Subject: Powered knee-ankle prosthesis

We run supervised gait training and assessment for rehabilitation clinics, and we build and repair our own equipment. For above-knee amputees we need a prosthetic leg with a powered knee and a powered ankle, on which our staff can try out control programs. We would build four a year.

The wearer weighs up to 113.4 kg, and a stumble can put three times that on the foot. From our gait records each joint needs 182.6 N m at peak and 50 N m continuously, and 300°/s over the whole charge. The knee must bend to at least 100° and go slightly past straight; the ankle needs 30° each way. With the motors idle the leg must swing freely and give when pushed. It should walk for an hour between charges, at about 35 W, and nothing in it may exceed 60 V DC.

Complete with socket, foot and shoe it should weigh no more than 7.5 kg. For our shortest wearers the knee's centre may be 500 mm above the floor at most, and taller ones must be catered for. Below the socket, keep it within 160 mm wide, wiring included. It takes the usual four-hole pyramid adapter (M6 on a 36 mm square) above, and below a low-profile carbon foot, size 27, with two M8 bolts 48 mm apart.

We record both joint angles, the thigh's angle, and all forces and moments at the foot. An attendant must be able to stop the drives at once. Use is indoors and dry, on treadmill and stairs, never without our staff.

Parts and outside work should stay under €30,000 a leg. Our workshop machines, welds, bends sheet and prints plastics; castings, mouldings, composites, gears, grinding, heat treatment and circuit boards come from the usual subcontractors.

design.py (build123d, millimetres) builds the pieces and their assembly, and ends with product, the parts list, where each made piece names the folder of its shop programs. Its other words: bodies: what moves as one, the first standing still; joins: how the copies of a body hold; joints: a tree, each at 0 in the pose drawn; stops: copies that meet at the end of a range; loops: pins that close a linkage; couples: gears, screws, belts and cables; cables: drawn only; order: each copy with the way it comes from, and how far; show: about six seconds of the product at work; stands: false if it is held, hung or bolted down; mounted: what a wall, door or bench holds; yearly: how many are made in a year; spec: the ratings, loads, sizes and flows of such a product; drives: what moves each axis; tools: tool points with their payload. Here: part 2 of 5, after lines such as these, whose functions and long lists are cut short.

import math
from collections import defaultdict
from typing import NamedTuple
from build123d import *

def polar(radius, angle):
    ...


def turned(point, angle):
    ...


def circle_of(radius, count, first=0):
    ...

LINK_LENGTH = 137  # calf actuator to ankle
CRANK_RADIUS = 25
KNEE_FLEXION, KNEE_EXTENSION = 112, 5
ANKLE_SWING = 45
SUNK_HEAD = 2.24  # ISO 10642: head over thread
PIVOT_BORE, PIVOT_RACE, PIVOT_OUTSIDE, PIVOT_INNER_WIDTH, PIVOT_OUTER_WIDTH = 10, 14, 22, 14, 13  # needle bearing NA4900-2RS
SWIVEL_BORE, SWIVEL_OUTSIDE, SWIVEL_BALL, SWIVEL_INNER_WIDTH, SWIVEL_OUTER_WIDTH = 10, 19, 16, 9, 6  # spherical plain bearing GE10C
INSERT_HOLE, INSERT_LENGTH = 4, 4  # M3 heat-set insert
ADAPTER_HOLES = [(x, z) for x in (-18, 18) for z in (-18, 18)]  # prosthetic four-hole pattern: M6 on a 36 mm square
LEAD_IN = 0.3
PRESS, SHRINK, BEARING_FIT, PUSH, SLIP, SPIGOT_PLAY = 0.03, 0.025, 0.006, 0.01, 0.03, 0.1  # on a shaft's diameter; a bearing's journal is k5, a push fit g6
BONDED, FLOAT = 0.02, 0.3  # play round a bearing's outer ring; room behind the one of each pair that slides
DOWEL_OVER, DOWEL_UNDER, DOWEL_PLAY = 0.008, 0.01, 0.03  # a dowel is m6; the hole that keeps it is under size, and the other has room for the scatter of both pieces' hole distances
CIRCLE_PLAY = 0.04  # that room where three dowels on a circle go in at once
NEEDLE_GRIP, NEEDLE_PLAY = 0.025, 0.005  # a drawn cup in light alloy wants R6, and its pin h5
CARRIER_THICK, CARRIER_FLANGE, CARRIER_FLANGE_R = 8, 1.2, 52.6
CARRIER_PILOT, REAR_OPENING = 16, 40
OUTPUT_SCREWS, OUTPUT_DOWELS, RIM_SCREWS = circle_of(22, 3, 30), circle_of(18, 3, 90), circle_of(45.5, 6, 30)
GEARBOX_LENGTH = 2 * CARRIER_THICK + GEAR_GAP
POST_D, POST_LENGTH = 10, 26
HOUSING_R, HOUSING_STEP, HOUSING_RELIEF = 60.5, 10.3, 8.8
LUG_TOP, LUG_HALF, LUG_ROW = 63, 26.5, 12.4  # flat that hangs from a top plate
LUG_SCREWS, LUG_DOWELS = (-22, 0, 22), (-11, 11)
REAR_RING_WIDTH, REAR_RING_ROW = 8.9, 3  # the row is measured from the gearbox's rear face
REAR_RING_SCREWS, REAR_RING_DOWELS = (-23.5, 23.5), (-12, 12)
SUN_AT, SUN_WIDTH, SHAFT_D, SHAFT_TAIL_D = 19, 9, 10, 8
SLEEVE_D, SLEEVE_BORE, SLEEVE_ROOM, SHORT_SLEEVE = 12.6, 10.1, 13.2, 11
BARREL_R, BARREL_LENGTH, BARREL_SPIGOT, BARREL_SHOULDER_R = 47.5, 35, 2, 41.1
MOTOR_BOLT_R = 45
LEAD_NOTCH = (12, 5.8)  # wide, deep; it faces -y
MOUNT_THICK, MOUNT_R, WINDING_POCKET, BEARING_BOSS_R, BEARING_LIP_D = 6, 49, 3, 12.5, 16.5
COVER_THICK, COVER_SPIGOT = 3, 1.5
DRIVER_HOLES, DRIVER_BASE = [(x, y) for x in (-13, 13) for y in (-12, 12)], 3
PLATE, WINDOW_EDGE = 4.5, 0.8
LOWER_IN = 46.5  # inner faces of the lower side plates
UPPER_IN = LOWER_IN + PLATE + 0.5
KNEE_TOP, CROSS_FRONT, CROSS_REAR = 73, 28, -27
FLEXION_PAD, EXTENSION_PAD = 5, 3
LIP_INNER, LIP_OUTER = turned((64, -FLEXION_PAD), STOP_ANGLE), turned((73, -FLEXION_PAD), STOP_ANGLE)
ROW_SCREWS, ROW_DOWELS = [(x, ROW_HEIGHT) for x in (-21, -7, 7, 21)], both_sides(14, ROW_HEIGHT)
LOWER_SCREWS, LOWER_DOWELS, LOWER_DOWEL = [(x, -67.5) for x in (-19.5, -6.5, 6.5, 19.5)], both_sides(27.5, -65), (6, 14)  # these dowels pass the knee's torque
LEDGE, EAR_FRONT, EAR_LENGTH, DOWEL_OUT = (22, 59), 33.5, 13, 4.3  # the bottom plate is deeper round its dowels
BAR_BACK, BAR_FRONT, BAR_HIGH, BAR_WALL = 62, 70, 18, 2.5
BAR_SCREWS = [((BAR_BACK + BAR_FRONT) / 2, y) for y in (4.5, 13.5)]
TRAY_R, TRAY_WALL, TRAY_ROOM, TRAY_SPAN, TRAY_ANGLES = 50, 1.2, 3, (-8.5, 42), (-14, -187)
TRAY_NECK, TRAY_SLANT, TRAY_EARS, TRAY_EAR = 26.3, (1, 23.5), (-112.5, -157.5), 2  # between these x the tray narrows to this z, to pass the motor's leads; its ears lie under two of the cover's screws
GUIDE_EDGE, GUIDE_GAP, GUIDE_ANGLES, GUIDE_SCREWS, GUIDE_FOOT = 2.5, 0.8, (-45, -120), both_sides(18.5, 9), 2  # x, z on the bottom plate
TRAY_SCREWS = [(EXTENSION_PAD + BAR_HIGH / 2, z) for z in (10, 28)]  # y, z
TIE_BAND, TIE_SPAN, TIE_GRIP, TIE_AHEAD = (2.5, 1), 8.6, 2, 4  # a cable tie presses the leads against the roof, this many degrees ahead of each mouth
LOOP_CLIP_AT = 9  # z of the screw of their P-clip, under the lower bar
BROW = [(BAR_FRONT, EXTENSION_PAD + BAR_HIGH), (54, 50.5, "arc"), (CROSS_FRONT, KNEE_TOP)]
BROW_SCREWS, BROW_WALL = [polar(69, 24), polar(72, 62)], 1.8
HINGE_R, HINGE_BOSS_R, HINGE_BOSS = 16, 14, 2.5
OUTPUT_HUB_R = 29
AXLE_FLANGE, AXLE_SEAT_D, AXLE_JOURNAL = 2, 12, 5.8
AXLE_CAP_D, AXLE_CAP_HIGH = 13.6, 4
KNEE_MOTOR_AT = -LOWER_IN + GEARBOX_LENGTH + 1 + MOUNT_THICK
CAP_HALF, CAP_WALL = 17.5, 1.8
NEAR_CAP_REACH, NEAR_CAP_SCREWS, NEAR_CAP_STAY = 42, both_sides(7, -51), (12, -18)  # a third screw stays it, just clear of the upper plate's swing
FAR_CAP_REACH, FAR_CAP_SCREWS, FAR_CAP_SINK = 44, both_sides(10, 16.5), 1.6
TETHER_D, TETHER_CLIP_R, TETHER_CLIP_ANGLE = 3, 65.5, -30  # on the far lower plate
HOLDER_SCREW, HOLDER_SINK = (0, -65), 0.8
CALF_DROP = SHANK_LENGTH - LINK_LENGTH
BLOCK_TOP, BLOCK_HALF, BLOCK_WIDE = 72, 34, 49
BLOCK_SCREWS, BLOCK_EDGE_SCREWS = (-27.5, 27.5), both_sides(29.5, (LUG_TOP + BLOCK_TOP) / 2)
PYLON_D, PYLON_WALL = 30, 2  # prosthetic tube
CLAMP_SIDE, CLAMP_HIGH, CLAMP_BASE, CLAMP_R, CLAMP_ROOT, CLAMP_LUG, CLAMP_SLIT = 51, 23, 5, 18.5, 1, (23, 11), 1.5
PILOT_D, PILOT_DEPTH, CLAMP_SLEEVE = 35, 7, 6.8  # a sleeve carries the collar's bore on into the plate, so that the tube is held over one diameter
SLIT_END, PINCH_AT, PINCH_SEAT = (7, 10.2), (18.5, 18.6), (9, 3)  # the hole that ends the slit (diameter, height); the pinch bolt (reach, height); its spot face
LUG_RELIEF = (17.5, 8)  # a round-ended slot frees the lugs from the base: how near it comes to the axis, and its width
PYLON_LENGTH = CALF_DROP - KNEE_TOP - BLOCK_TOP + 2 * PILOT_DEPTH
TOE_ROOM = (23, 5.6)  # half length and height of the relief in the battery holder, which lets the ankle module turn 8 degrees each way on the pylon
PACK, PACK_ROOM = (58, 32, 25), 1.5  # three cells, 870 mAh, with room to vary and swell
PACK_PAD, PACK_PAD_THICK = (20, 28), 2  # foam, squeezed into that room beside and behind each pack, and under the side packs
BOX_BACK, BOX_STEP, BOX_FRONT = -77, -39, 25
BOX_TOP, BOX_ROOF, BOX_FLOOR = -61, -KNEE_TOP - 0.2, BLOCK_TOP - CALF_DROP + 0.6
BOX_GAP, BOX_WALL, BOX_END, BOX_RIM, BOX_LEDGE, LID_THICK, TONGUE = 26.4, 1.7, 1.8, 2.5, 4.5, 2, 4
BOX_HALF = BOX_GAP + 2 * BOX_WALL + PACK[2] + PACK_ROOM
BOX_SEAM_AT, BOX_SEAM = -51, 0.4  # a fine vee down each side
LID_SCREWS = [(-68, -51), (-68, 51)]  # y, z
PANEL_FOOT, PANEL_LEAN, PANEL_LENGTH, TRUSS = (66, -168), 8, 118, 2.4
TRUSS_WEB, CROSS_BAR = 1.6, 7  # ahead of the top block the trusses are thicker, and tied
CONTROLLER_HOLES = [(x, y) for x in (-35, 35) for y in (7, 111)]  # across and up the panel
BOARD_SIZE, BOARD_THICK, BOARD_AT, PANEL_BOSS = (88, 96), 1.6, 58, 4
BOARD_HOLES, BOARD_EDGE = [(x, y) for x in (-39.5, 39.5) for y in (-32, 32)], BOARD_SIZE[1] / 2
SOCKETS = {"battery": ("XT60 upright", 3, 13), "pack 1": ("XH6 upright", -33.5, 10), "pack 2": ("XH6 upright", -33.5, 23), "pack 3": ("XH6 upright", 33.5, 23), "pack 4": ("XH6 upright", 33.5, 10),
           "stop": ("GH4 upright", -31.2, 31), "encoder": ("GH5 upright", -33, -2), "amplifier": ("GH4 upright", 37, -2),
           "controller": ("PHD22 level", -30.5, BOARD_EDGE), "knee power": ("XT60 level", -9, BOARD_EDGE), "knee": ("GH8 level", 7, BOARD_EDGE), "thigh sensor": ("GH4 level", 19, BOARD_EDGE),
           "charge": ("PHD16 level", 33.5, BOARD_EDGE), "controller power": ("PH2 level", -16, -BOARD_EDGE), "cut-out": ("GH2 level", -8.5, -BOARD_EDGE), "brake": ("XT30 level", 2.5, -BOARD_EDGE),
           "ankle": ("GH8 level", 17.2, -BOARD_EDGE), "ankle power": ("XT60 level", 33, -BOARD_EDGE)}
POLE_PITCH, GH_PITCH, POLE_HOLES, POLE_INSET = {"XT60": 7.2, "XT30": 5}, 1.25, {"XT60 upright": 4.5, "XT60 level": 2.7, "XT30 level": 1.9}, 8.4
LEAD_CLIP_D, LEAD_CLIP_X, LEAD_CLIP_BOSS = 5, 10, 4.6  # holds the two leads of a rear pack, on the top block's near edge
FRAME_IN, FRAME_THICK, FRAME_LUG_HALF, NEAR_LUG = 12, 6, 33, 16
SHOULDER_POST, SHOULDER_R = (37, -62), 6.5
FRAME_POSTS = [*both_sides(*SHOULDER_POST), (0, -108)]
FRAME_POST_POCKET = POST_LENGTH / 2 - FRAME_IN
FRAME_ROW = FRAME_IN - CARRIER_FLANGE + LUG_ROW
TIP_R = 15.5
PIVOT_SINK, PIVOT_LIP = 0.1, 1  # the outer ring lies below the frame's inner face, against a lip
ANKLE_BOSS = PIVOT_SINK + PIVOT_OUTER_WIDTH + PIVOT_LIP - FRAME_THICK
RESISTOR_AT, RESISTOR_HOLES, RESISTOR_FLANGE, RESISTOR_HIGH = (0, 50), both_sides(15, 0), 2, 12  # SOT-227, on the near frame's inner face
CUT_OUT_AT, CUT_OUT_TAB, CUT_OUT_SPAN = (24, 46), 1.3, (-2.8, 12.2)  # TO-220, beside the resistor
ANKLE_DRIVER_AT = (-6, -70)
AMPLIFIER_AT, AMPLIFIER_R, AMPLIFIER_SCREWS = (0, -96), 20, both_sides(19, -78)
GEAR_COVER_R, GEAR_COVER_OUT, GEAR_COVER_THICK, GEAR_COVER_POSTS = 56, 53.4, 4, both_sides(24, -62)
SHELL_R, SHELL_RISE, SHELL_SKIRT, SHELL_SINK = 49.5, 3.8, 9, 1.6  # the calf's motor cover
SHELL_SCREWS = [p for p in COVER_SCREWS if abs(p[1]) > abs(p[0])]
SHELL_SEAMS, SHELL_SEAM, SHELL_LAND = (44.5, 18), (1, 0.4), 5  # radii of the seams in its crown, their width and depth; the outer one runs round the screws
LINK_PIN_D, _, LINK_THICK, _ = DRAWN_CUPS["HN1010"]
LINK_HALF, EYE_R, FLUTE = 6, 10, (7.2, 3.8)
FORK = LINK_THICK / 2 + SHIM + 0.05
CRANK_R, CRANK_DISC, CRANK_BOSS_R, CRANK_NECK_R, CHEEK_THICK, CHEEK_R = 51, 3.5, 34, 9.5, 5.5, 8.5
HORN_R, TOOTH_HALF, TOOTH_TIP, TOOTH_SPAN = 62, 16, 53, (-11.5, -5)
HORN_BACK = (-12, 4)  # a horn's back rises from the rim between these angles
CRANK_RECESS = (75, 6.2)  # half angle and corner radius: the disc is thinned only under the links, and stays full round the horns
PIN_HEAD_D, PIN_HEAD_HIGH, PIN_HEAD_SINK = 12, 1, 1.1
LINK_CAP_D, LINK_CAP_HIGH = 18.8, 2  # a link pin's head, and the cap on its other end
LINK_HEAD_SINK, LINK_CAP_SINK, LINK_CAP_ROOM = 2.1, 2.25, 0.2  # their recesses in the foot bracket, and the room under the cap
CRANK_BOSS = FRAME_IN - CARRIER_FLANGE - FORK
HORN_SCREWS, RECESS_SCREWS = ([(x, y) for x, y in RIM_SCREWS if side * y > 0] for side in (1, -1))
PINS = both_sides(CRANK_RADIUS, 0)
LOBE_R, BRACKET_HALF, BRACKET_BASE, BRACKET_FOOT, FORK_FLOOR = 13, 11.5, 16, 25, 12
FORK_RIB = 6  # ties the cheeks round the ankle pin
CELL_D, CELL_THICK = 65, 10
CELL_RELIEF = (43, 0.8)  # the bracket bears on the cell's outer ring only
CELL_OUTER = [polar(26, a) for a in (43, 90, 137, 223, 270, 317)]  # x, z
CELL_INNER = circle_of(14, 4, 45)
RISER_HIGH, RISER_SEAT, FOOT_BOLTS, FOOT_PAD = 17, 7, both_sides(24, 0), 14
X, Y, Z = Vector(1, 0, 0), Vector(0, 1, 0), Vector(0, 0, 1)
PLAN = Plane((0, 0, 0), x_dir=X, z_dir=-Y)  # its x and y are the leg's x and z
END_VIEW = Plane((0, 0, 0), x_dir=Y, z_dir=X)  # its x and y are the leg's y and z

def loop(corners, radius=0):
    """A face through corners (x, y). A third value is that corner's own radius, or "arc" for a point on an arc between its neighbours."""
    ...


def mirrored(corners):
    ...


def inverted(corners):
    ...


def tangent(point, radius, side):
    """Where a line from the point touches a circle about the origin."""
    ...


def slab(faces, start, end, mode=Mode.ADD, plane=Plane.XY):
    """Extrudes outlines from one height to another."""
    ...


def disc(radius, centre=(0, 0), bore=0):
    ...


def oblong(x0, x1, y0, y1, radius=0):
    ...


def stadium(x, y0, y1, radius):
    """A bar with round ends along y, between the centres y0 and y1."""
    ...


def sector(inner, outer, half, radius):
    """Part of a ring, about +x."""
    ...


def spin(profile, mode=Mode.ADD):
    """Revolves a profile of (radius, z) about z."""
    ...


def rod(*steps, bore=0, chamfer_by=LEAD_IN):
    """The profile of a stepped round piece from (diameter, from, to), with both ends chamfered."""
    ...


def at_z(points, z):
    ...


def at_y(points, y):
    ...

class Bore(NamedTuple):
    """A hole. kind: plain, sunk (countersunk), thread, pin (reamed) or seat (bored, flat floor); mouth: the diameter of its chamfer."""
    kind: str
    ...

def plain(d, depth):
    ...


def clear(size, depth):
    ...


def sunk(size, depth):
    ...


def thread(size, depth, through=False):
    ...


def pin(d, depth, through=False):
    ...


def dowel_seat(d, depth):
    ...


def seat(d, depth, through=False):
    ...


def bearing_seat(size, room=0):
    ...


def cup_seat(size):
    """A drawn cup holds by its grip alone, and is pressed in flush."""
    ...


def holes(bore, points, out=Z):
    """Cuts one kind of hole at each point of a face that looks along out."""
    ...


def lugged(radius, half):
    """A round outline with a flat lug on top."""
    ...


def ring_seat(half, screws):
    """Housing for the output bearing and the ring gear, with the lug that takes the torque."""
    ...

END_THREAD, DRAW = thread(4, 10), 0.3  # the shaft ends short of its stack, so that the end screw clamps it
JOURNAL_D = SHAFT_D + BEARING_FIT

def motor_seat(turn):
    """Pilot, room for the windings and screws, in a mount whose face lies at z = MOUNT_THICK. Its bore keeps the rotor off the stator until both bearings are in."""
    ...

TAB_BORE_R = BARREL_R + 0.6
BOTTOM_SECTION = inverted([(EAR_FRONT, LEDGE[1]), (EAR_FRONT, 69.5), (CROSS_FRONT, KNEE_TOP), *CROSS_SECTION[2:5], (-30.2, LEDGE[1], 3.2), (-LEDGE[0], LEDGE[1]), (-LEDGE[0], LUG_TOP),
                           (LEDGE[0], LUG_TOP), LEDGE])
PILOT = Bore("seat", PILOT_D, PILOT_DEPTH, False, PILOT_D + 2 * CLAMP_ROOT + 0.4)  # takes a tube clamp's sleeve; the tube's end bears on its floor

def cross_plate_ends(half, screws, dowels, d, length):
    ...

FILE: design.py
def make_bottom_plate():
    thick = KNEE_TOP - LUG_TOP
    with BuildPart() as plate:
        slab(loop(BOTTOM_SECTION), -LOWER_IN, LOWER_IN)
        slab(oblong(CROSS_FRONT, 2 * EAR_FRONT, EAR_LENGTH - LOWER_IN, LOWER_IN - EAR_LENGTH, 6.2), LEDGE[1], KNEE_TOP, Mode.SUBTRACT, PLAN)
        slab([oblong(-21.8, 21.8, 23, 33.5, 4.2), oblong(-21.8, 21.8, -33.5, -23, 4.2)], LEDGE[1], LUG_TOP + 7, Mode.SUBTRACT, PLAN)
        holes(thread(6, thick, True), at_y(ADAPTER_HOLES, -KNEE_TOP), -Y)
        holes(PILOT, [(0, -KNEE_TOP, 0)], -Y)
        holes(plain(24, thick), [(0, -KNEE_TOP, 0)], -Y)
        holes(thread(3, thick, True), at_y(GUIDE_SCREWS, -LUG_TOP), Y)
        cross_plate_ends(LOWER_IN, LOWER_SCREWS, LOWER_DOWELS, *LOWER_DOWEL)
    return plate.part


BAR_MIDDLE = (BAR_BACK + BAR_FRONT) / 2


def front_bar(half, pockets):
    slab(oblong(BAR_BACK, BAR_FRONT, 0, BAR_HIGH), -half, half)
    slab([oblong(BAR_WALL, BAR_HIGH - BAR_WALL, *span, 4.2) for span in pockets], BAR_BACK, BAR_FRONT - BAR_WALL, Mode.SUBTRACT, END_VIEW)
    for side in (-1, 1):
        holes(thread(3, 8), at_z(BAR_SCREWS, side * half), Z * side)


def make_upper_bar():
    with BuildPart() as bar:
        front_bar(UPPER_IN, [(12 - UPPER_IN, UPPER_IN - 12)])
        holes(clear(3, BAR_WALL), [(BAR_FRONT, y - EXTENSION_PAD, z) for y, z in TRAY_SCREWS], X)
        holes(plain(2.5, BAR_WALL), [(BAR_FRONT, BAR_WALL + 1.5, z) for _, z in TRAY_SCREWS], X)
    return bar.part


def make_lower_bar():
    with BuildPart() as bar:
        front_bar(LOWER_IN, [(12 - LOWER_IN, LOOP_CLIP_AT - 4), (LOOP_CLIP_AT + 4, LOWER_IN - 12)])
        slab(disc(BAR_BACK + 0.6, (0, BAR_HIGH)), -UPPER_IN, UPPER_IN, Mode.SUBTRACT)  # it swings past the gear guard
        holes(thread(4, 7.5), [(BAR_MIDDLE, 0, LOOP_CLIP_AT)], -Y)
    return bar.part


TRAY_FLOOR_R = TRAY_R + TRAY_WALL
TRAY_ROOF_R = TRAY_FLOOR_R + TRAY_ROOM
TRAY_OUTSIDE_R, MOTOR_FACE = TRAY_ROOF_R + TRAY_WALL, KNEE_MOTOR_AT + BARREL_LENGTH + COVER_THICK
TRAY_TIE, GUIDE_TIE = (TRAY_ANGLES[0] + TIE_AHEAD, TRAY_NECK - TRAY_WALL - TIE_SPAN), (GUIDE_ANGLES[0] + TIE_AHEAD, TRAY_SPAN[0] + TRAY_WALL)  # angle, and z of the far side
EAR_SCREWS = [polar(MOTOR_BOLT_R, angle) for angle in TRAY_EARS]


def band(inner, outer, first, last):
    """Part of a ring, clockwise from one angle to another."""
    return (disc(outer, bore=inner) & loop([(0, 0), *(polar(2 * outer, first + (last - first) * k / 3) for k in range(4))])).face()


def tray_solid(inner, outer, first, inset):
    """The tray's outside, or its room: it narrows toward the front, and ends at the rear in the curve of the leads' bend."""
    edge, near, neck, end = GUIDE_EDGE + GUIDE_GAP, TRAY_SPAN[1] - inset, TRAY_NECK - inset, polar(TRAY_ROOF_R, TRAY_ANGLES[1])[1] - inset
    start, stop = (x - inset / 3 for x in TRAY_SLANT)
    with BuildPart(mode=Mode.PRIVATE) as solid:
        slab(band(inner, outer, first, TRAY_ANGLES[1] - 2), edge, near)
        slab(loop([(-60, edge), (60, edge), (60, neck), (stop, neck, 18 + inset), (start, near, 24 - inset), (-60, near)]), -60, 60, Mode.INTERSECT, PLAN)
        slab(loop([(-60, edge), (end, edge), (end, near, 25 - inset), (-60, near)]), -60, 60, Mode.INTERSECT, END_VIEW)
    return solid.part


def tie_slots(angle, far):
    for z in (far - TRAY_WALL, far + TIE_SPAN):
        slab(oblong(TRAY_FLOOR_R, TRAY_OUTSIDE_R + 1, -1.6, 1.6).rotate(Axis.Z, angle), z, z + TRAY_WALL, Mode.SUBTRACT)


def make_cable_tray():
    """Floor, near flange and roof round the motor's underside; its tongue lies behind the upper bar."""
    edge, seat_x = GUIDE_EDGE + GUIDE_GAP, BAR_FRONT - BAR_WALL
    tongue = loop([polar(TRAY_ROOF_R, -5), polar(TRAY_OUTSIDE_R, -6), (60.5, 0), (BAR_BACK - 0.2, 4), (BAR_BACK - 0.2, 17), (59.3, 17), (58, 7), (TRAY_ROOF_R, 0)])
    outside, room = tray_solid(TRAY_R, TRAY_OUTSIDE_R, TRAY_ANGLES[0], 0), tray_solid(TRAY_FLOOR_R, TRAY_ROOF_R, 0, TRAY_WALL)
    with BuildPart() as tray:
        add(outside)
        add(room, mode=Mode.SUBTRACT)
        slab([band(TRAY_ROOF_R, TRAY_OUTSIDE_R, -3, TRAY_ANGLES[0]), tongue], edge, TRAY_NECK)
        slab(oblong(59.3, BAR_BACK - 0.2, 6, 17), TRAY_NECK, TRAY_SCREWS[1][1] + 4)
        slab([disc(4, p) for p in TRAY_SCREWS], 59.3, seat_x, plane=END_VIEW)
        for angle in TRAY_EARS:
            ear = loop([(TRAY_R + 0.5, -3), (TRAY_R + 0.5, 3), (MOTOR_BOLT_R, 3), (MOTOR_BOLT_R - 3, 0, "arc"), (MOTOR_BOLT_R, -3)])
            slab(ear.rotate(Axis.Z, angle), MOTOR_FACE, MOTOR_FACE + TRAY_EAR)
        tie_slots(*TRAY_TIE)
        holes(plain(INSERT_HOLE, 6.5), [(seat_x, y, z) for y, z in TRAY_SCREWS], X)
        holes(clear(2.5, TRAY_EAR), at_z(EAR_SCREWS, MOTOR_FACE + TRAY_EAR))
    return tray.part


def make_cable_guide():
    """Floor, far flange and roof round the leads' moving ends, which lie still in it. It stands on the bottom plate, and its roof runs on as a tab for the cable tie."""
    (first, last), far, half = GUIDE_ANGLES, TRAY_SPAN[0], LEDGE[0] - 0.3
    with BuildPart() as guide:
        slab(oblong(-half, half, -LUG_TOP, -TRAY_R) - disc(TRAY_ROOF_R + TRAY_WALL / 2), GUIDE_EDGE - 2, GUIDE_EDGE)
        slab(oblong(-half, half, GUIDE_EDGE - 2, GUIDE_SCREWS[0][1] + 3.5, 0.9), LUG_TOP - GUIDE_FOOT, LUG_TOP, plane=PLAN)
        slab(band(TRAY_R, TRAY_OUTSIDE_R, first, last), far, GUIDE_EDGE)
        slab(band(TRAY_FLOOR_R, TRAY_ROOF_R, first, last), far + TRAY_WALL, GUIDE_EDGE, Mode.SUBTRACT)
        slab(band(TRAY_ROOF_R, TRAY_OUTSIDE_R, first + 2 * TIE_AHEAD, first), far, GUIDE_EDGE)
        tie_slots(*GUIDE_TIE)
        holes(clear(3, GUIDE_FOOT), at_y(GUIDE_SCREWS, GUIDE_FOOT - LUG_TOP), Y)
    return guide.part


UPPER_BAR_SCREWS = [(x, y + EXTENSION_PAD) for x, y in BAR_SCREWS]
LOWER_BAR_SCREWS = [turned((x, y - BAR_HIGH), -KNEE_EXTENSION) for x, y in BAR_SCREWS]


def plate_windows(outlines, face):
    """Cuts them through a side plate, and chamfers them on its outer face."""
    slab(outlines, 0, face, Mode.SUBTRACT)
    chamfer([edge for edge in edges().filter_by_position(Axis.Z, face, face) if any(outline.is_inside((edge @ 0.5) - Z * face, 0.01) for outline in outlines)], WINDOW_EDGE)


def upper_plate(side):
    """z = 0 is the inner face; side is 1 on the motor's side and -1 on the gearbox's."""
    chin, out, face = (BAR_FRONT, EXTENSION_PAD), Z * side, side * PLATE
    with BuildPart() as plate:
        slab(loop([chin, *BROW, (CROSS_REAR, KNEE_TOP), (*LIP_OUTER, 1.5), (*LIP_INNER, 8), tangent(LIP_INNER, HINGE_R, 1), (*polar(HINGE_R, 240), "arc"), tangent(chin, HINGE_R, -1)]), 0, face)
        slab(disc(HINGE_BOSS_R), face, face + side * HINGE_BOSS)
        plate_windows([loop([(-24, 60), (-8, 21), (2.5, 21), (12.5, 60)], 4.2), loop([(15, 20), (24, 59), (*polar(63, 40), "arc"), (60, 10), (22, 2)], 4.2)], face)
        if side > 0:
            holes(seat(SWIVEL_OUTSIDE + BONDED, PLATE + HINGE_BOSS, True), [(0, 0, 0)], -out)
        else:
            holes(plain(19, PLATE + HINGE_BOSS), [(0, 0, 0)], -out)
            holes(bearing_seat("6900"), [(0, 0, 0)], -out)
        holes(sunk(4, PLATE), at_z(ROW_SCREWS, face), out)
        holes(pin(4 + DOWEL_PLAY, PLATE, True), at_z(ROW_DOWELS, 0), -out)
        holes(sunk(3, PLATE), at_z(UPPER_BAR_SCREWS, face), out)
        holes(clear(3, PLATE), at_z(BROW_SCREWS, face), out)
        holes(thread(3, PLATE, True), at_z(FAR_CAP_SCREWS, face), out)
    return plate.part


def make_near_upper_plate():
    return upper_plate(1)


def make_far_upper_plate():
    return upper_plate(-1)


def lower_plate(side, hub, windows):
    """z = 0 is the inner face."""
    out, face = Z * side, side * PLATE
    shoulder, chin, jaw = (turned(p, -KNEE_EXTENSION) for p in ((57, 0), (BAR_FRONT, 0), (BAR_FRONT, -BAR_HIGH)))
    inner, outer = inverted([LIP_OUTER, LIP_INNER])
    slab(loop([(*shoulder, 8), tangent(shoulder, hub, 1), (*polar(hub, 125), "arc"), tangent(inner, hub, -1), (*inner, 8), (*outer, 1.5), (CROSS_REAR, -KNEE_TOP), (CROSS_FRONT, -KNEE_TOP), (53.5, -51.5, "arc"), jaw, chin]), 0, face)
    plate_windows(windows, face)
    holes(sunk(4, PLATE), at_z(LOWER_SCREWS, face), out)
    holes(pin(LOWER_DOWEL[0] + DOWEL_PLAY, PLATE, True), at_z(LOWER_DOWELS, 0), -out)
    holes(sunk(3, PLATE), at_z(LOWER_BAR_SCREWS, face), out)
    holes(thread(3, PLATE, True), at_z([HOLDER_SCREW], face), out)


AXLE_SHOULDER, CAP_THREAD = UPPER_IN - LOWER_IN, thread(4, 7.5)
AXLE_END = AXLE_SHOULDER + AXLE_JOURNAL
NEAR_AXLE_END = PLATE + SWIVEL_INNER_WIDTH - DRAW  # the near bearing's inner ring stands on the plate itself


def make_near_lower_plate():
    """Its axle is a stub of its own metal, since nothing lies behind it to back a pressed one"""
    with BuildPart() as plate:
        lower_plate(1, HINGE_R, [loop([(24, -11), (14, -24), (27, -58), (*polar(62, -40), "arc"), (58, -14)], 5), loop([(-13, -22), (-18, -44), (11, -44), (3, -22)], 5)])
        slab(disc((SHAFT_D - PUSH) / 2), PLATE, NEAR_AXLE_END)
        chamfer(plate.faces().sort_by(Axis.Z)[-1].edges(), LEAD_IN)
        holes(CAP_THREAD, [(0, 0, NEAR_AXLE_END)])
        holes(thread(3, PLATE, True), at_z(NEAR_CAP_SCREWS, PLATE))
        holes(thread(2.5, PLATE, True), at_z([NEAR_CAP_STAY], PLATE))
    return plate.part


def make_far_lower_plate():
    """Takes the gearbox's torque, through three dowels and three screws in the output carrier."""
    with BuildPart() as plate:
        lower_plate(-1, OUTPUT_HUB_R, [loop([polar(36, -16), (*polar(36, -38), "arc"), polar(36, -60), polar(59, -64), (*polar(59, -38), "arc"), polar(59, -14)], 5.5),
                                       loop([(-19, -34), (-23, -56), (-4, -59.5, "arc"), (15, -57), (9, -35)], 5.5)])
        holes(pin(AXLE_SEAT_D, PLATE, True), [(0, 0, 0)])
        holes(thread(4, PLATE, True), [(*polar(TETHER_CLIP_R, TETHER_CLIP_ANGLE), -PLATE)], -Z)
        holes(sunk(5, PLATE), at_z(OUTPUT_SCREWS, -PLATE), -Z)
        holes(pin(5 + CIRCLE_PLAY, PLATE, True), at_z(OUTPUT_DOWELS, 0))
    return plate.part


AXLE = [(CARRIER_PILOT - SLIP, -AXLE_FLANGE, 0), (AXLE_SEAT_D + PRESS, 0, AXLE_SHOULDER), (JOURNAL_D, AXLE_SHOULDER, AXLE_END)]
AXLE_CAP_PROFILE = rod((AXLE_CAP_D, 0, AXLE_CAP_HIGH))


def make_knee_axle():
    """Pressed into the far lower plate from inside; its flange centres the plate in the carrier, which backs it."""
    with BuildPart() as axle:
        spin(rod(*AXLE))
        holes(CAP_THREAD, [(0, 0, AXLE_END)])
    return axle.part


def make_axle_cap():
    with BuildPart() as cap:
        spin(AXLE_CAP_PROFILE)
        holes(sunk(4, AXLE_CAP_HIGH), [(0, 0, AXLE_CAP_HIGH)])
    return cap.part


BUMPER_SIZE, PAD_CORNER = (8, 2 * LOWER_IN - 3), 1.5
BUMPER_NOTCH_R, BUMPER_NOTCHES = 3, [(BUMPER_SIZE[0] / 2, y) for y in (-22, 22)]  # in the extension bumper's front edge


def soft_pad(size, thick, notches=()):
    with BuildPart() as pad:
        with BuildSketch():
            RectangleRounded(*size, PAD_CORNER)
            for notch in notches:
                add(disc(BUMPER_NOTCH_R, notch), mode=Mode.SUBTRACT)
        extrude(amount=thick)
    return pad.part


def make_flexion_bumper():
    return soft_pad(BUMPER_SIZE, FLEXION_PAD)


def make_extension_bumper():
    return soft_pad(BUMPER_SIZE, EXTENSION_PAD, BUMPER_NOTCHES)


def make_battery_pad():
    return soft_pad(PACK_PAD, PACK_PAD_THICK)


BROW_HALF, BROW_SEAM_AT, BROW_SEAM = UPPER_IN - 0.15, -8, (1.2, 0.4)  # a seam runs over it between the motor's side and the gearbox's: wide, deep


def make_front_cover():
    """Closes the knee between top plate and upper bar, over the driver."""
    (x0, y0), (x1, y1, _), (x2, y2) = BROW
    skin = [(x0 - 0.1, y0 + 0.3), BROW[1], (x2 + 0.3, y2 - 0.2)]
    arc, (wide, deep) = Edge.make_three_point_arc(*(p[:2] for p in skin)), BROW_SEAM
    with BuildPart() as cover:
        slab(loop([*skin, (x2 + 0.3, y2 - 2.4), (x1 - 0.8 * BROW_WALL, y1 - 0.6 * BROW_WALL, "arc"), (x0 - 2, y0 + 0.3)], 0.5), -BROW_HALF, BROW_HALF)
        vee = loop([(arc.radius - deep, BROW_SEAM_AT), (arc.radius + deep, BROW_SEAM_AT - wide), (arc.radius + deep, BROW_SEAM_AT + wide)])
        revolve(Pos(arc.arc_center) * Plane.XZ.location * vee, axis=Axis(arc.arc_center, Z), mode=Mode.SUBTRACT)
        for screw in BROW_SCREWS:
            slab(disc(3.7, screw), -BROW_HALF, BROW_HALF)
            fillet(cover.edges(Select.NEW).filter_by(Axis.Z), 0.8)
        for side in (-1, 1):
            holes(plain(INSERT_HOLE, 7), at_z(BROW_SCREWS, side * BROW_HALF), Z * side)
    return cover.part


NEAR_CAP_HIGH = AXLE_SHOULDER + HINGE_BOSS + 0.5 + 2


def make_near_side_cap():
    """Stands on the lower plate and reaches over the upper plate's bearing; z = 0 is its foot."""
    with BuildPart() as cap:
        slab(stadium(0, -NEAR_CAP_REACH, 0, CAP_HALF), 0, NEAR_CAP_HIGH)
        chamfer(cap.faces().sort_by(Axis.Z)[-1].edges(), 1.5)
        slab(oblong(-CAP_HALF, CAP_HALF, -NEAR_CAP_REACH - 3, CAP_HALF), 0, AXLE_SHOULDER + 0.6, Mode.SUBTRACT)
        slab(disc(HINGE_BOSS_R + 0.7), 0, NEAR_CAP_HIGH - 2, Mode.SUBTRACT)
        slab(disc(2.7, NEAR_CAP_STAY), 0, NEAR_CAP_HIGH - 2)
        holes(clear(2.5, NEAR_CAP_HIGH), at_z([NEAR_CAP_STAY], NEAR_CAP_HIGH))
        holes(plain(5.2, 2), at_z([NEAR_CAP_STAY], NEAR_CAP_HIGH))
        holes(plain(AXLE_CAP_D + 1.4, NEAR_CAP_HIGH), [(0, 0, NEAR_CAP_HIGH)])
        holes(clear(3, NEAR_CAP_HIGH), at_z(NEAR_CAP_SCREWS, NEAR_CAP_HIGH))
        holes(plain(6.4, 2), at_z(NEAR_CAP_SCREWS, NEAR_CAP_HIGH))
    return cap.part


FAR_CAP_HIGH = 1 + AXLE_CAP_HIGH + 0.6 + CAP_WALL


def make_far_side_cap():
    with BuildPart() as cap:
        slab(stadium(0, 0, FAR_CAP_REACH, CAP_HALF), 0, FAR_CAP_HIGH)
        chamfer(cap.faces().sort_by(Axis.Z)[-1].edges(), 2)
        slab(stadium(0, 0, FAR_CAP_REACH, CAP_HALF - 2.6), 0, FAR_CAP_HIGH - CAP_WALL, Mode.SUBTRACT)
        slab([disc(4.7, p) for p in FAR_CAP_SCREWS], 0, FAR_CAP_HIGH - CAP_WALL)
        holes(clear(3, FAR_CAP_HIGH), at_z(FAR_CAP_SCREWS, FAR_CAP_HIGH))
        holes(plain(6.4, FAR_CAP_SINK), at_z(FAR_CAP_SCREWS, FAR_CAP_HIGH))
    return cap.part


# ================================================================ shank
def make_pylon():
    with BuildPart() as pylon:
        with BuildSketch():
            Circle(PYLON_D / 2)
            Circle(PYLON_D / 2 - PYLON_WALL, mode=Mode.SUBTRACT)
        extrude(amount=PYLON_LENGTH)
    return pylon.part


def make_tube_clamp(slit=True, root=CLAMP_ROOT):
    """Four-hole clamp for a 30 mm prosthetic tube. Base and sleeve are closed rings."""
    (reach, half), (relief_d, relief_at), sleeve = CLAMP_LUG, SLIT_END, CLAMP_SLEEVE
    neck, jaw, edge = math.sqrt(CLAMP_R ** 2 - half ** 2), half - CLAMP_SLIT / 2, CLAMP_SIDE / 2
    with BuildPart() as clamp:
        slab(disc(CLAMP_SIDE), 0, CLAMP_BASE)
        slab(loop([(reach, -half, 0.5), (reach, half, 0.5), (neck, half, 4.2), (-CLAMP_R, 0, "arc"), (neck, -half, 4.2)]), CLAMP_BASE, CLAMP_HIGH)
        slab(disc((PILOT_D - SLIP) / 2), -sleeve, 0)
        if root:
            fillet([e for z in (0, CLAMP_BASE) for e in clamp.edges().filter_by_position(Axis.Z, z, z) if e.length < 3 * CLAMP_SIDE], root)
            slab([disc(3 * SUNK_HEAD + 0.1, p) for p in ADAPTER_HOLES], CLAMP_BASE, CLAMP_BASE + root, Mode.SUBTRACT)  # where the countersinks cut the fillet
        slab(oblong(-edge, edge, -edge, edge, edge - ADAPTER_HOLES[-1][0]), -sleeve, CLAMP_HIGH, Mode.INTERSECT)
        slab(stadium(-relief_at, LUG_RELIEF[0] + LUG_RELIEF[1] / 2, CLAMP_SIDE, LUG_RELIEF[1] / 2).rotate(Axis.Z, -90), -edge, edge, Mode.SUBTRACT, PLAN)
        holes(seat(PYLON_D + SLIP, CLAMP_HIGH + sleeve, True), [(0, 0, CLAMP_HIGH)])
        holes(sunk(6, CLAMP_BASE), at_z(ADAPTER_HOLES, CLAMP_BASE))
        holes(Bore("seat", *PINCH_SEAT, False), [(PINCH_AT[0], half + PINCH_SEAT[1], PINCH_AT[1])], Y)
        holes(clear(5, jaw), [(PINCH_AT[0], half, PINCH_AT[1])], Y)
        holes(thread(5, jaw, True), [(PINCH_AT[0], -half, PINCH_AT[1])], -Y)
        holes(plain(relief_d, reach - PYLON_D / 2 + 1), [(reach, 0, relief_at)], X)
        if slit:
            slab(oblong(0, reach, -CLAMP_SLIT / 2, CLAMP_SLIT / 2), relief_at, CLAMP_HIGH, Mode.SUBTRACT)
    return clamp.part


PACK_FLOOR = BOX_FLOOR + BOX_WALL
SIDE_PACK_AT = (BOX_FRONT - BOX_END - PACK[0] / 2, PACK_FLOOR + PACK_ROOM + PACK[1] / 2, BOX_GAP + BOX_WALL + PACK[2] / 2)
REAR_PACK_X = BOX_STEP - BOX_END - PACK[1] / 2
SIDE_PACK_ROOF, REAR_PACK_ROOF, REAR_PACK_END = PACK_FLOOR + PACK[1] + PACK_ROOM, PACK_FLOOR + 2 * (PACK[2] + PACK_ROOM), (PACK[0] + PACK_ROOM) / 2

def make_battery_holder():
    """Wraps round the pylon: a pack on each side, and two more across the back, whose plugs pass over the side packs. Its inside is."""
    inside, wall, rim, mouth = BOX_HALF - BOX_WALL, BOX_WALL, BOX_RIM, BOX_STEP - BOX_END
    low, front = BOX_GAP + wall, BOX_FRONT - BOX_END
    ledge = loop([(mouth + 6, SIDE_PACK_ROOF), (front, SIDE_PACK_ROOF), (front, SIDE_PACK_ROOF + wall), (mouth, SIDE_PACK_ROOF + wall), (mouth, SIDE_PACK_ROOF + 1.2)])
    lead_in = [(mouth, low), (mouth, low - 1.2), (mouth + 2.2, low)]
    guide = [(BOX_BACK, REAR_PACK_END + 2), (BOX_BACK + 8, REAR_PACK_END), (mouth, REAR_PACK_END), (mouth, REAR_PACK_END + 3.2), (BOX_BACK, REAR_PACK_END + 3.2)]
    seam = [(BOX_SEAM_AT - 2 * BOX_SEAM, BOX_HALF), (BOX_SEAM_AT, BOX_HALF - BOX_SEAM), (BOX_SEAM_AT + 2 * BOX_SEAM, BOX_HALF)]
    with BuildPart() as holder:
        slab(oblong(BOX_FLOOR, BOX_TOP, -BOX_HALF, BOX_HALF, 2), BOX_BACK, BOX_FRONT, plane=END_VIEW)
        slab(oblong(BOX_ROOF, BOX_TOP, -LOWER_IN - PLATE - 0.1, LOWER_IN + PLATE + 0.1), BOX_STEP, BOX_FRONT, Mode.SUBTRACT, END_VIEW)
        slab(oblong(BOX_FLOOR, BOX_ROOF, -BOX_GAP, BOX_GAP), BOX_STEP, BOX_FRONT, Mode.SUBTRACT, END_VIEW)
        slab(oblong(PACK_FLOOR, BOX_TOP - wall, -inside, inside), BOX_BACK, mouth, Mode.SUBTRACT, END_VIEW)
        for near, far in ((low, inside), (-inside, -low)):
            slab(oblong(PACK_FLOOR, BOX_ROOF - wall, near, far), mouth, front, Mode.SUBTRACT, END_VIEW)
            slab(oblong(PACK_FLOOR + rim, BOX_ROOF - wall, near + rim, far - rim, 2), front, BOX_FRONT, Mode.SUBTRACT, END_VIEW)  # the pack shows here
            for z in (near, far - BOX_LEDGE):
                slab(ledge, z, z + BOX_LEDGE)
        slab(oblong(-TOE_ROOM[0], TOE_ROOM[0], -low - 0.2, low + 0.2), CALF_DROP - BLOCK_TOP - TOE_ROOM[1], -BOX_FLOOR, Mode.SUBTRACT, PLAN)
        slab([loop(seam), loop(inverted(seam))], -BOX_TOP, -BOX_FLOOR, Mode.SUBTRACT, PLAN)
        slab([loop(lead_in), loop(inverted(lead_in))], -SIDE_PACK_ROOF, -PACK_FLOOR, Mode.SUBTRACT, PLAN)
        slab([loop(guide), loop(inverted(guide))], wall - BOX_TOP, 6 - REAR_PACK_ROOF, plane=PLAN)  # they centre the upper pack
        for z in (-15, 15):  # ribs hold the rear packs down
            slab(loop([(BOX_BACK, BOX_TOP - wall), (BOX_BACK + 6, REAR_PACK_ROOF), (mouth, REAR_PACK_ROOF), (mouth, BOX_TOP - wall)]), z - 1, z + 1)
        slab([oblong(y - 4.2, BOX_TOP - wall, z - 4.2, z + 4.2) for y, z in LID_SCREWS], BOX_BACK, mouth, plane=END_VIEW)
        holes(plain(INSERT_HOLE, 7), [(BOX_BACK, y, z) for y, z in LID_SCREWS], -X)
        for side in (-1, 1):
            holes(plain(3.6, BOX_HALF - LOWER_IN), at_z([HOLDER_SCREW], side * BOX_HALF), Z * side)
            holes(plain(6.4, HOLDER_SINK), at_z([HOLDER_SCREW], side * BOX_HALF), Z * side)
    return holder.part


def make_battery_lid():
    """Forked tongues keep the side packs forward; their tapered tips centre the lower rear pack, whose leads pass through a fork."""
    tip, end = SIDE_PACK_AT[0] - PACK[0] / 2 - PACK_ROOM, REAR_PACK_END
    tongue, middle = [(BOX_BACK, end), (tip - 10, end), (tip, end + TONGUE - 1.2), (tip, end + TONGUE), (BOX_BACK, end + TONGUE)], PACK_FLOOR + PACK_ROOM + PACK[2] / 2
    with BuildPart() as lid:
        slab(oblong(BOX_FLOOR, BOX_TOP, -BOX_HALF, BOX_HALF, 2), BOX_BACK - LID_THICK, BOX_BACK, plane=END_VIEW)
        slab([loop(tongue), loop(inverted(tongue))], -PACK_FLOOR - PACK[2], -PACK_FLOOR - 1, plane=PLAN)
        slab(oblong(middle - 5, middle + 5, -BOX_HALF, BOX_HALF), BOX_BACK + 6, 0, Mode.SUBTRACT, END_VIEW)
        slab([oblong(PACK_FLOOR + 1, REAR_PACK_ROOF - 1, z - 1, z + 1) for z in (-10, 10)], BOX_BACK, REAR_PACK_X - PACK[1] / 2 - PACK_ROOM, plane=END_VIEW)
        holes(clear(3, LID_THICK), [(BOX_BACK - LID_THICK, y, z) for y, z in LID_SCREWS], -X)
    return lid.part


PANEL = Plane((*PANEL_FOOT, 0), x_dir=-Z, z_dir=(*polar(1, -PANEL_LEAN), 0))  # the back of the bracket's panel: x across, y up
BRACKET_SCREWS = [(x, y - CALF_DROP) for x, y in BLOCK_EDGE_SCREWS]
LEAD_CLIP_AT = (LEAD_CLIP_X, BRACKET_SCREWS[0][1])
BOARD_SCREWS = [(x, y + BOARD_AT) for x, y in BOARD_HOLES]


def make_lattice_bracket():
    """A panel for the controller in front and the interface board behind, on two trusses."""
    def up_panel(along, ahead=0):
        return tuple(PANEL.from_local_coords((0, along, ahead)))[:2]

    wide, top, bottom = BLOCK_WIDE + TRUSS, BLOCK_TOP - CALF_DROP, LUG_TOP - CALF_DROP
    truss = loop([(-BLOCK_HALF - 1, bottom, 3), (10, bottom - 6.5, 20), (28, bottom - 12.5, 20), up_panel(0), up_panel(104), (BLOCK_HALF - 0.5, top), (-BLOCK_HALF - 1, top, 3)])
    ahead = BLOCK_HALF + 0.3
    web = ((truss & oblong(ahead, 100, -200, 0)) - disc(HOUSING_R + 0.7, (0, -CALF_DROP))).face()
    lattice = [loop([(42, -118), (69.5, -121.5), (75, -79)], 2), loop([(43, -125), (50.5, -125.5), (50.5, -150), (38, -141)], 1.5), loop([(55, -126.5), (68.5, -128), (63.5, -158), (55, -149)], 2)]
    with BuildPart() as bracket:
        slab(oblong(-wide, wide, 0, PANEL_LENGTH), 0, TRUSS, plane=PANEL)
        for side in (-1, 1):
            slab(truss, side * BLOCK_WIDE, side * wide)
            slab(web, side * (BLOCK_WIDE - TRUSS_WEB), side * BLOCK_WIDE)
            slab(lattice, side * (BLOCK_WIDE - TRUSS_WEB), side * wide, Mode.SUBTRACT)
            holes(clear(3, TRUSS), at_z(BRACKET_SCREWS, side * wide), Z * side)
        slab(oblong(ahead, ahead + CROSS_BAR, bottom, top), -BLOCK_WIDE, BLOCK_WIDE)
        slab(disc(4.3, LEAD_CLIP_AT), wide, wide + LEAD_CLIP_BOSS)
        holes(clear(4, TRUSS + LEAD_CLIP_BOSS), at_z([LEAD_CLIP_AT], wide + LEAD_CLIP_BOSS))
        slab([oblong(-25, 25, 8, 56, 6), oblong(-25, 25, 62, 110, 6)], 0, TRUSS, Mode.SUBTRACT, PANEL)
        slab([disc(4, p) for p in CONTROLLER_HOLES + BOARD_SCREWS], -PANEL_BOSS, 0, plane=PANEL)
        holes(plain(INSERT_HOLE, TRUSS + PANEL_BOSS), [PANEL.from_local_coords((*p, TRUSS)) for p in CONTROLLER_HOLES + BOARD_SCREWS], PANEL.z_dir)
    return bracket.part


def make_interface_board():
    with BuildPart() as board:
        with BuildSketch():
            RectangleRounded(*BOARD_SIZE, 2)
            with Locations(*BOARD_HOLES):
                Circle(1.6, mode=Mode.SUBTRACT)
            for kind, x, y in (entry for entry in SOCKETS.values() if entry[0] in POLE_HOLES):
                with Locations((x, y - math.copysign(POLE_INSET, y) * (abs(y) == BOARD_EDGE))):
                    with GridLocations(POLE_PITCH[kind[:4]], 0, 2, 1):
                        Circle(POLE_HOLES[kind] / 2, mode=Mode.SUBTRACT)
        extrude(amount=BOARD_THICK)
    return board.part


# ================================================================ ankle
GEAR_FACE = FRAME_IN - CARRIER_FLANGE  # the gearbox's output face lies this far behind the links' plane


def make_top_block():
    thick, rear_row = BLOCK_TOP - LUG_TOP, REAR_RING_ROW - GEARBOX_LENGTH - GEAR_FACE
    with BuildPart() as block:
        slab(oblong(-BLOCK_HALF, BLOCK_HALF, -BLOCK_WIDE, BLOCK_WIDE, 2), -BLOCK_TOP, -LUG_TOP, plane=PLAN)
        slab([oblong(-24.5, LEAD_CLIP_X - 4.5, 29.5, 45.5, 4.2), oblong(LEAD_CLIP_X + 4.5, 24.5, 29.5, 45.5, 4.2), oblong(-24, 24, -40, -30.5, 4.2), oblong(-30.5, -21.5, -12.5, 12.5, 4.2),
              oblong(21.5, 30.5, -12.5, 12.5, 4.2)], -BLOCK_TOP, -LUG_TOP, Mode.SUBTRACT, PLAN)
        slab(oblong(-TOOTH_HALF, TOOTH_HALF, *TOOTH_SPAN), -LUG_TOP, -TOOTH_TIP, plane=PLAN)
        holes(PILOT, [(0, BLOCK_TOP, 0)], Y)
        holes(thread(6, thick, True), at_y(ADAPTER_HOLES, BLOCK_TOP), Y)
        holes(sunk(5, thick), [(x, BLOCK_TOP, z) for x in BLOCK_SCREWS for z in (-FRAME_ROW, FRAME_ROW)], Y)
        holes(sunk(3, thick), [(x, BLOCK_TOP, rear_row) for x in REAR_RING_SCREWS], Y)
        holes(pin(4 + DOWEL_PLAY, 6), [(x, LUG_TOP, z) for x in LUG_DOWELS for z in (-FRAME_ROW, FRAME_ROW)], -Y)
        holes(pin(3 + DOWEL_PLAY, 4.5), [(x, LUG_TOP, rear_row) for x in REAR_RING_DOWELS], -Y)
        for side in (-1, 1):
            holes(thread(3, 8.5), at_z(BLOCK_EDGE_SCREWS, side * BLOCK_WIDE), Z * side)
        holes(thread(4, 7), [(LEAD_CLIP_X, BLOCK_EDGE_SCREWS[0][1], BLOCK_WIDE)])
    return block.part


def frame_leg(radius, inner, windows):
    """The tapering plate from an actuator down to the ankle; its inner face lies at z = inner."""
    def from_ankle(point):
        return point[0], point[1] - LINK_LENGTH

    shoulder = [(SHOULDER_POST[0] + x, SHOULDER_POST[1] + y, *arc) for x, y, *arc in (polar(SHOULDER_R, -75), (*polar(SHOULDER_R, -30), "arc"), polar(SHOULDER_R, 10))]
    edge = [from_ankle(tangent((17, 15), TIP_R, -1)), (*from_ankle((17, 15)), 30), (24, -84, 30), (28.5, -71.5, 6), *shoulder, (*polar(radius, -46 if radius > MOUNT_R else -42), 4.2 if radius > MOUNT_R else 10)]
    outer = inner + FRAME_THICK
    slab(loop([*edge, (0, radius, "arc"), *mirrored(edge), (*from_ankle((0, -TIP_R)), "arc")]), inner, outer)
    slab(disc(HINGE_BOSS_R, (0, -LINK_LENGTH)), outer, outer + ANKLE_BOSS)
    side = [(16.6, -94), (7.5, -102.5), (11.8, -120)]
    slab([loop(w, 2.1) for w in ([(-15, -88), (0, -102), (15, -88)], side, mirrored(side), *windows)], inner, outer, Mode.SUBTRACT)
    holes(plain(19, FRAME_THICK + ANKLE_BOSS), [(0, -LINK_LENGTH, inner)], -Z)
    holes(seat(PIVOT_OUTSIDE + BONDED, PIVOT_SINK + PIVOT_OUTER_WIDTH), [(0, -LINK_LENGTH, inner)], -Z)
    holes(seat(POST_D, FRAME_POST_POCKET), at_z(FRAME_POSTS, inner), -Z)
    holes(sunk(4, FRAME_THICK - FRAME_POST_POCKET), at_z(FRAME_POSTS, outer))


ANKLE_DRIVER_SCREWS = [(x + ANKLE_DRIVER_AT[0], y + ANKLE_DRIVER_AT[1]) for x, y in DRIVER_HOLES]
RESISTOR_SCREWS = [(x + RESISTOR_AT[0], y + RESISTOR_AT[1]) for x, y in RESISTOR_HOLES]


def make_near_frame():
    """Also the ankle motor's inner end shield, and the brake resistor's heat sink; z = 0 is its inner face."""
    root = math.sqrt(TAB_BORE_R ** 2 - FRAME_LUG_HALF ** 2)
    with BuildPart() as frame:
        frame_leg(MOUNT_R, 0, [])
        slab(lugged(MOUNT_R, FRAME_LUG_HALF), 0, FRAME_THICK)
        slab(loop([(FRAME_LUG_HALF, root + 7), (FRAME_LUG_HALF, LUG_TOP), (-FRAME_LUG_HALF, LUG_TOP), (-FRAME_LUG_HALF, root + 7), polar(TAB_BORE_R, 122), (0, TAB_BORE_R, "arc"), polar(TAB_BORE_R, 58)]), FRAME_THICK, NEAR_LUG)
        motor_seat(0)
        holes(thread(5, 11), [(x, LUG_TOP, FRAME_ROW - FRAME_IN) for x in BLOCK_SCREWS], Y)
        holes(dowel_seat(4, 6), [(x, LUG_TOP, FRAME_ROW - FRAME_IN) for x in LUG_DOWELS], Y)
        holes(thread(2.5, FRAME_THICK, True), at_z(ANKLE_DRIVER_SCREWS, FRAME_THICK))
        holes(thread(4, 7), at_z(RESISTOR_SCREWS, 0), -Z)
        holes(thread(3, 6), at_z([CUT_OUT_AT], 0), -Z)
    return frame.part


def make_far_frame():
    """Also the ankle's ring housing; its z is the gearbox's."""
    window = [(2.5, -66), (18, -67), (13, -83), (2.5, -83)]
    with BuildPart() as frame:
        frame_leg(HOUSING_R, CARRIER_FLANGE, [window, mirrored(window)])
        ring_seat(FRAME_LUG_HALF, BLOCK_SCREWS)
        holes(thread(3, FRAME_THICK, True), at_z(GEAR_COVER_POSTS + AMPLIFIER_SCREWS, CARRIER_FLANGE + FRAME_THICK))
    return frame.part


def lozenge(reach, end_r, middle_r):
    """Round ends at x = -reach and reach, faired into a larger round in the middle."""
    lean = math.degrees(math.acos((middle_r - end_r) / reach))
    x, y = polar(end_r, lean)
    half = [polar(middle_r, -lean), (reach + x, -y), (reach + end_r, 0, "arc"), (reach + x, y), polar(middle_r, lean)]
    return loop([*half, (0, middle_r, "arc"), *mirrored(half), (0, -middle_r, "arc")])


CRANK_HIGH = CRANK_BOSS + 2 * FORK + CHEEK_THICK
CRANK_PROFILE = [(SLEEVE_ROOM / 2, 0), (HORN_R, 0), (HORN_R, CRANK_BOSS), (CRANK_BOSS_R, CRANK_BOSS), (CRANK_BOSS_R, CRANK_HIGH), (SLEEVE_ROOM / 2, CRANK_HIGH)]


def crank_turning():
    spin(CRANK_PROFILE)
    slab(disc(HORN_R, bore=CRANK_NECK_R), CRANK_BOSS, CRANK_BOSS + 2 * FORK, Mode.SUBTRACT)


def make_crank():
    """A disc on the output carrier and a cheek, in one piece; the links lie in the groove between them. z = 0 lies on the carrier."""
    def on_tooth(radius):
        return turned((TOOTH_HALF, math.sqrt(radius ** 2 - TOOTH_HALF ** 2)), -ANKLE_SWING)

    horn = [(*polar(CRANK_R, HORN_BACK[0]), 8), (*polar(HORN_R - 1, HORN_BACK[1]), 5), on_tooth(HORN_R - 0.2), (*on_tooth(CRANK_R), 3.2)]
    with BuildPart() as crank:
        crank_turning()
        slab(disc(HORN_R + 1) - loop([*horn, (0, CRANK_R, "arc"), *mirrored(horn), (0, -CRANK_R, "arc")]), 0, CRANK_BOSS, Mode.SUBTRACT)
        slab(sector(CRANK_BOSS_R, HORN_R, *CRANK_RECESS).rotate(Axis.Z, -90), CRANK_DISC, CRANK_BOSS, Mode.SUBTRACT)
        slab(disc(HORN_R) - lozenge(CRANK_RADIUS, CHEEK_R, 15), CRANK_HIGH - CHEEK_THICK, CRANK_HIGH, Mode.SUBTRACT)
        holes(sunk(4, CRANK_BOSS), at_z(HORN_SCREWS, CRANK_BOSS))
        holes(sunk(4, CRANK_DISC), at_z(RECESS_SCREWS, CRANK_DISC))
        holes(plain(9, CRANK_BOSS), at_z(circle_of(42, 6), CRANK_BOSS))
        holes(Bore("seat", PIN_HEAD_D + 1, PIN_HEAD_SINK, False), at_z(PINS, 0), -Z)
        holes(pin(LINK_PIN_D, CRANK_HIGH - PIN_HEAD_SINK, True), at_z(PINS, PIN_HEAD_SINK), -Z)
        holes(pin(5 + CIRCLE_PLAY, CRANK_BOSS, True), at_z(OUTPUT_DOWELS, 0), -Z)
    return crank.part


CRANK_PIN = [(PIN_HEAD_D, PIN_HEAD_SINK - PIN_HEAD_HIGH, PIN_HEAD_SINK), (LINK_PIN_D + PRESS, PIN_HEAD_SINK, CRANK_BOSS), (LINK_PIN_D - NEEDLE_PLAY, CRANK_BOSS, CRANK_HIGH - LEAD_IN)]


def make_crank_pin():
    """The needles run on it; the carrier traps its head."""
    with BuildPart() as crank_pin:
        spin(rod(*CRANK_PIN))
    return crank_pin.part


def make_link():
    """From the crank pin, at the origin, down to the foot bracket."""
    neck, half = math.sqrt(EYE_R ** 2 - LINK_HALF ** 2), LINK_THICK / 2
    edge = [(LINK_HALF, neck - LINK_LENGTH, 8), (LINK_HALF, -neck, 8)]
    wide, deep = FLUTE
    with BuildPart() as link:
        slab(loop([*edge, (0, EYE_R, "arc"), *mirrored(edge), (0, -LINK_LENGTH - EYE_R, "arc")]), -half, half)
        for side in (-1, 1):
            slab(stadium(0, 17 - LINK_LENGTH, -17, wide / 2), side * (half - deep), side * half, Mode.SUBTRACT)
        holes(cup_seat("HN1010"), [(0, 0, half), (0, -LINK_LENGTH, half)])
    return link.part


LINK_CAP_AT, LINK_PIN_THREAD = BRACKET_HALF - LINK_CAP_SINK + LINK_CAP_ROOM, thread(3, 4.8)  # the cap seats on the pin, so that it doesn't pinch the fork
LINK_PIN = [(LINK_CAP_D, LINK_HEAD_SINK - LINK_CAP_HIGH - BRACKET_HALF, LINK_HEAD_SINK - BRACKET_HALF), (LINK_PIN_D + PRESS, LINK_HEAD_SINK - BRACKET_HALF, -FORK), (LINK_PIN_D - NEEDLE_PLAY, -FORK, LINK_CAP_AT)]
LINK_CAP_PROFILE = [(0, 0), (LINK_CAP_D / 2, 0), (LINK_CAP_D / 2, LINK_CAP_HIGH - LEAD_IN), (LINK_CAP_D / 2 - LEAD_IN, LINK_CAP_HIGH), (0, LINK_CAP_HIGH)]
PIVOT_END = BRACKET_HALF + PIVOT_INNER_WIDTH
ANKLE_PIN = [(AXLE_CAP_D, -PIVOT_END - AXLE_CAP_HIGH, -PIVOT_END), (PIVOT_BORE - PUSH, -PIVOT_END, PIVOT_END - DRAW)]


def make_link_pin():
    """Pressed into the far cheek up to its head; the needles run on it."""
    with BuildPart() as link_pin:
        spin(rod(*LINK_PIN))
        holes(LINK_PIN_THREAD, [(0, 0, LINK_CAP_AT)])
    return link_pin.part


def make_link_pin_cap():
    with BuildPart() as cap:
        spin(LINK_CAP_PROFILE)
        holes(sunk(3, LINK_CAP_HIGH), [(0, 0, LINK_CAP_HIGH)])
    return cap.part


def make_ankle_pin():
    """Pushed in by hand; its head and a cap clamp both inner rings on the foot bracket."""
    with BuildPart() as ankle_pin:
        spin(rod(*ANKLE_PIN))
        holes(CAP_THREAD, [(0, 0, PIVOT_END - DRAW)])
    return ankle_pin.part


def make_foot_bracket():
    """A fork with three pivots in a row, on a round base for the load cell."""
    reach = CRANK_RADIUS + LOBE_R
    lobe = [(reach, -BRACKET_FOOT), (reach, 0), (CRANK_RADIUS + polar(LOBE_R, 50)[0], polar(LOBE_R, 50)[1], "arc"), (CRANK_RADIUS + polar(LOBE_R, 100)[0], polar(LOBE_R, 100)[1])]
    root = math.sqrt(CELL_D ** 2 / 4 - BRACKET_HALF ** 2)
    end = [(root, -BRACKET_HALF, 4.2), (reach, -BRACKET_HALF), (reach, BRACKET_HALF), (root, BRACKET_HALF, 4.2)]
    with BuildPart() as bracket:
        slab(loop([*lobe, (0, 10.8, "arc"), *mirrored(lobe)]), -BRACKET_HALF, BRACKET_HALF)
        slab(loop([*end, (0, CELL_D / 2, "arc"), *mirrored(end), (0, -CELL_D / 2, "arc")]), BRACKET_BASE, BRACKET_FOOT, plane=PLAN)
        slab(oblong(-reach, reach, FORK_RIB, LOBE_R), -FORK, FORK, Mode.SUBTRACT)
        slab([oblong(FORK_RIB, 2 * reach, -FORK, FORK, 4.2), oblong(-2 * reach, -FORK_RIB, -FORK, FORK, 4.2)], -FORK_RIB, FORK_FLOOR, Mode.SUBTRACT, PLAN)
        slab(disc(CELL_RELIEF[0] / 2), BRACKET_FOOT - CELL_RELIEF[1], BRACKET_FOOT, Mode.SUBTRACT, PLAN)
        slab(oblong(-19.5, 19.5, -9, 9, 4.2), BRACKET_BASE - 1, BRACKET_FOOT, Mode.SUBTRACT, PLAN)
        for side, sink in ((-1, LINK_HEAD_SINK), (1, LINK_CAP_SINK)):
            holes(Bore("seat", LINK_CAP_D + 0.4, sink, False), at_z(PINS, side * BRACKET_HALF), Z * side)
        holes(pin(LINK_PIN_D, 2 * BRACKET_HALF - LINK_HEAD_SINK - LINK_CAP_SINK, True), at_z(PINS, LINK_HEAD_SINK - BRACKET_HALF), -Z)
        holes(pin(PIVOT_BORE, 2 * BRACKET_HALF, True), [(0, 0, -BRACKET_HALF)], -Z)
        holes(sunk(5, BRACKET_FOOT - BRACKET_BASE), at_y(CELL_OUTER, -BRACKET_BASE), Y)
    return bracket.part


def make_foot_adapter():
    """Between the load cell's inner flange and the carbon foot; z = 0 lies on the foot."""
    arm, half, middle = CELL_D / 2, 11, 21
    root = math.sqrt(middle ** 2 - half ** 2)
    end = [(root, -half, 6), (arm, -half, 5), (arm, half, 5), (root, half, 6)]
    with BuildPart() as adapter:
        slab(loop([*end, (0, middle, "arc"), *mirrored(end), (0, -middle, "arc")]), 0, RISER_HIGH - 1)
        slab(disc(19), RISER_HIGH - 1, RISER_HIGH)
        holes(clear(6, RISER_HIGH), at_z(CELL_INNER, 0), -Z)
        holes(Bore("seat", 11, RISER_SEAT, False), at_z(CELL_INNER, 0), -Z)
        holes(plain(14, RISER_HIGH), [(0, 0, 0)], -Z)
        holes(thread(8, RISER_HIGH - 1, True), at_z(FOOT_BOLTS, 0), -Z)
    return adapter.part


def make_calf_motor_cover():
    """z = 0 lies on the motor's end cover."""
    tab, root = 23, math.sqrt(SHELL_R ** 2 - 23 ** 2)
    side = [(tab, -SHELL_R - 1, 4), (tab, -root), (SHELL_R, 0, "arc"), (tab, root), (tab, SHELL_R + 1, 4)]
    with BuildPart() as cover:
        slab(loop(side + mirrored(side)), -SHELL_SKIRT, SHELL_RISE)
        chamfer(cover.faces().sort_by(Axis.Z)[-1].edges(), 1.2)
        slab(disc(BARREL_R + 0.4), -SHELL_SKIRT, SHELL_RISE - 1.8, Mode.SUBTRACT)
        slab([disc(4, p) for p in SHELL_SCREWS], 0, SHELL_RISE - 1.8)
        slab(oblong(-LEAD_NOTCH[0] / 2, LEAD_NOTCH[0] / 2, -SHELL_R - 1, -BARREL_R + 1), -SHELL_SKIRT, -COVER_THICK, Mode.SUBTRACT)
        for radius in SHELL_SEAMS:
            outer, inner = (disc(radius - inset) - [disc(SHELL_LAND + inset, p) for p in SHELL_SCREWS] for inset in (0, SHELL_SEAM[0]))
            slab((outer - inner).face(), SHELL_RISE - SHELL_SEAM[1], SHELL_RISE, Mode.SUBTRACT)
        holes(plain(10, 2), [(0, 0, SHELL_RISE)])
        holes(clear(2.5, SHELL_RISE), at_z(SHELL_SCREWS, SHELL_RISE))
        holes(plain(5.2, SHELL_SINK), at_z(SHELL_SCREWS, SHELL_RISE))
    return cover.part
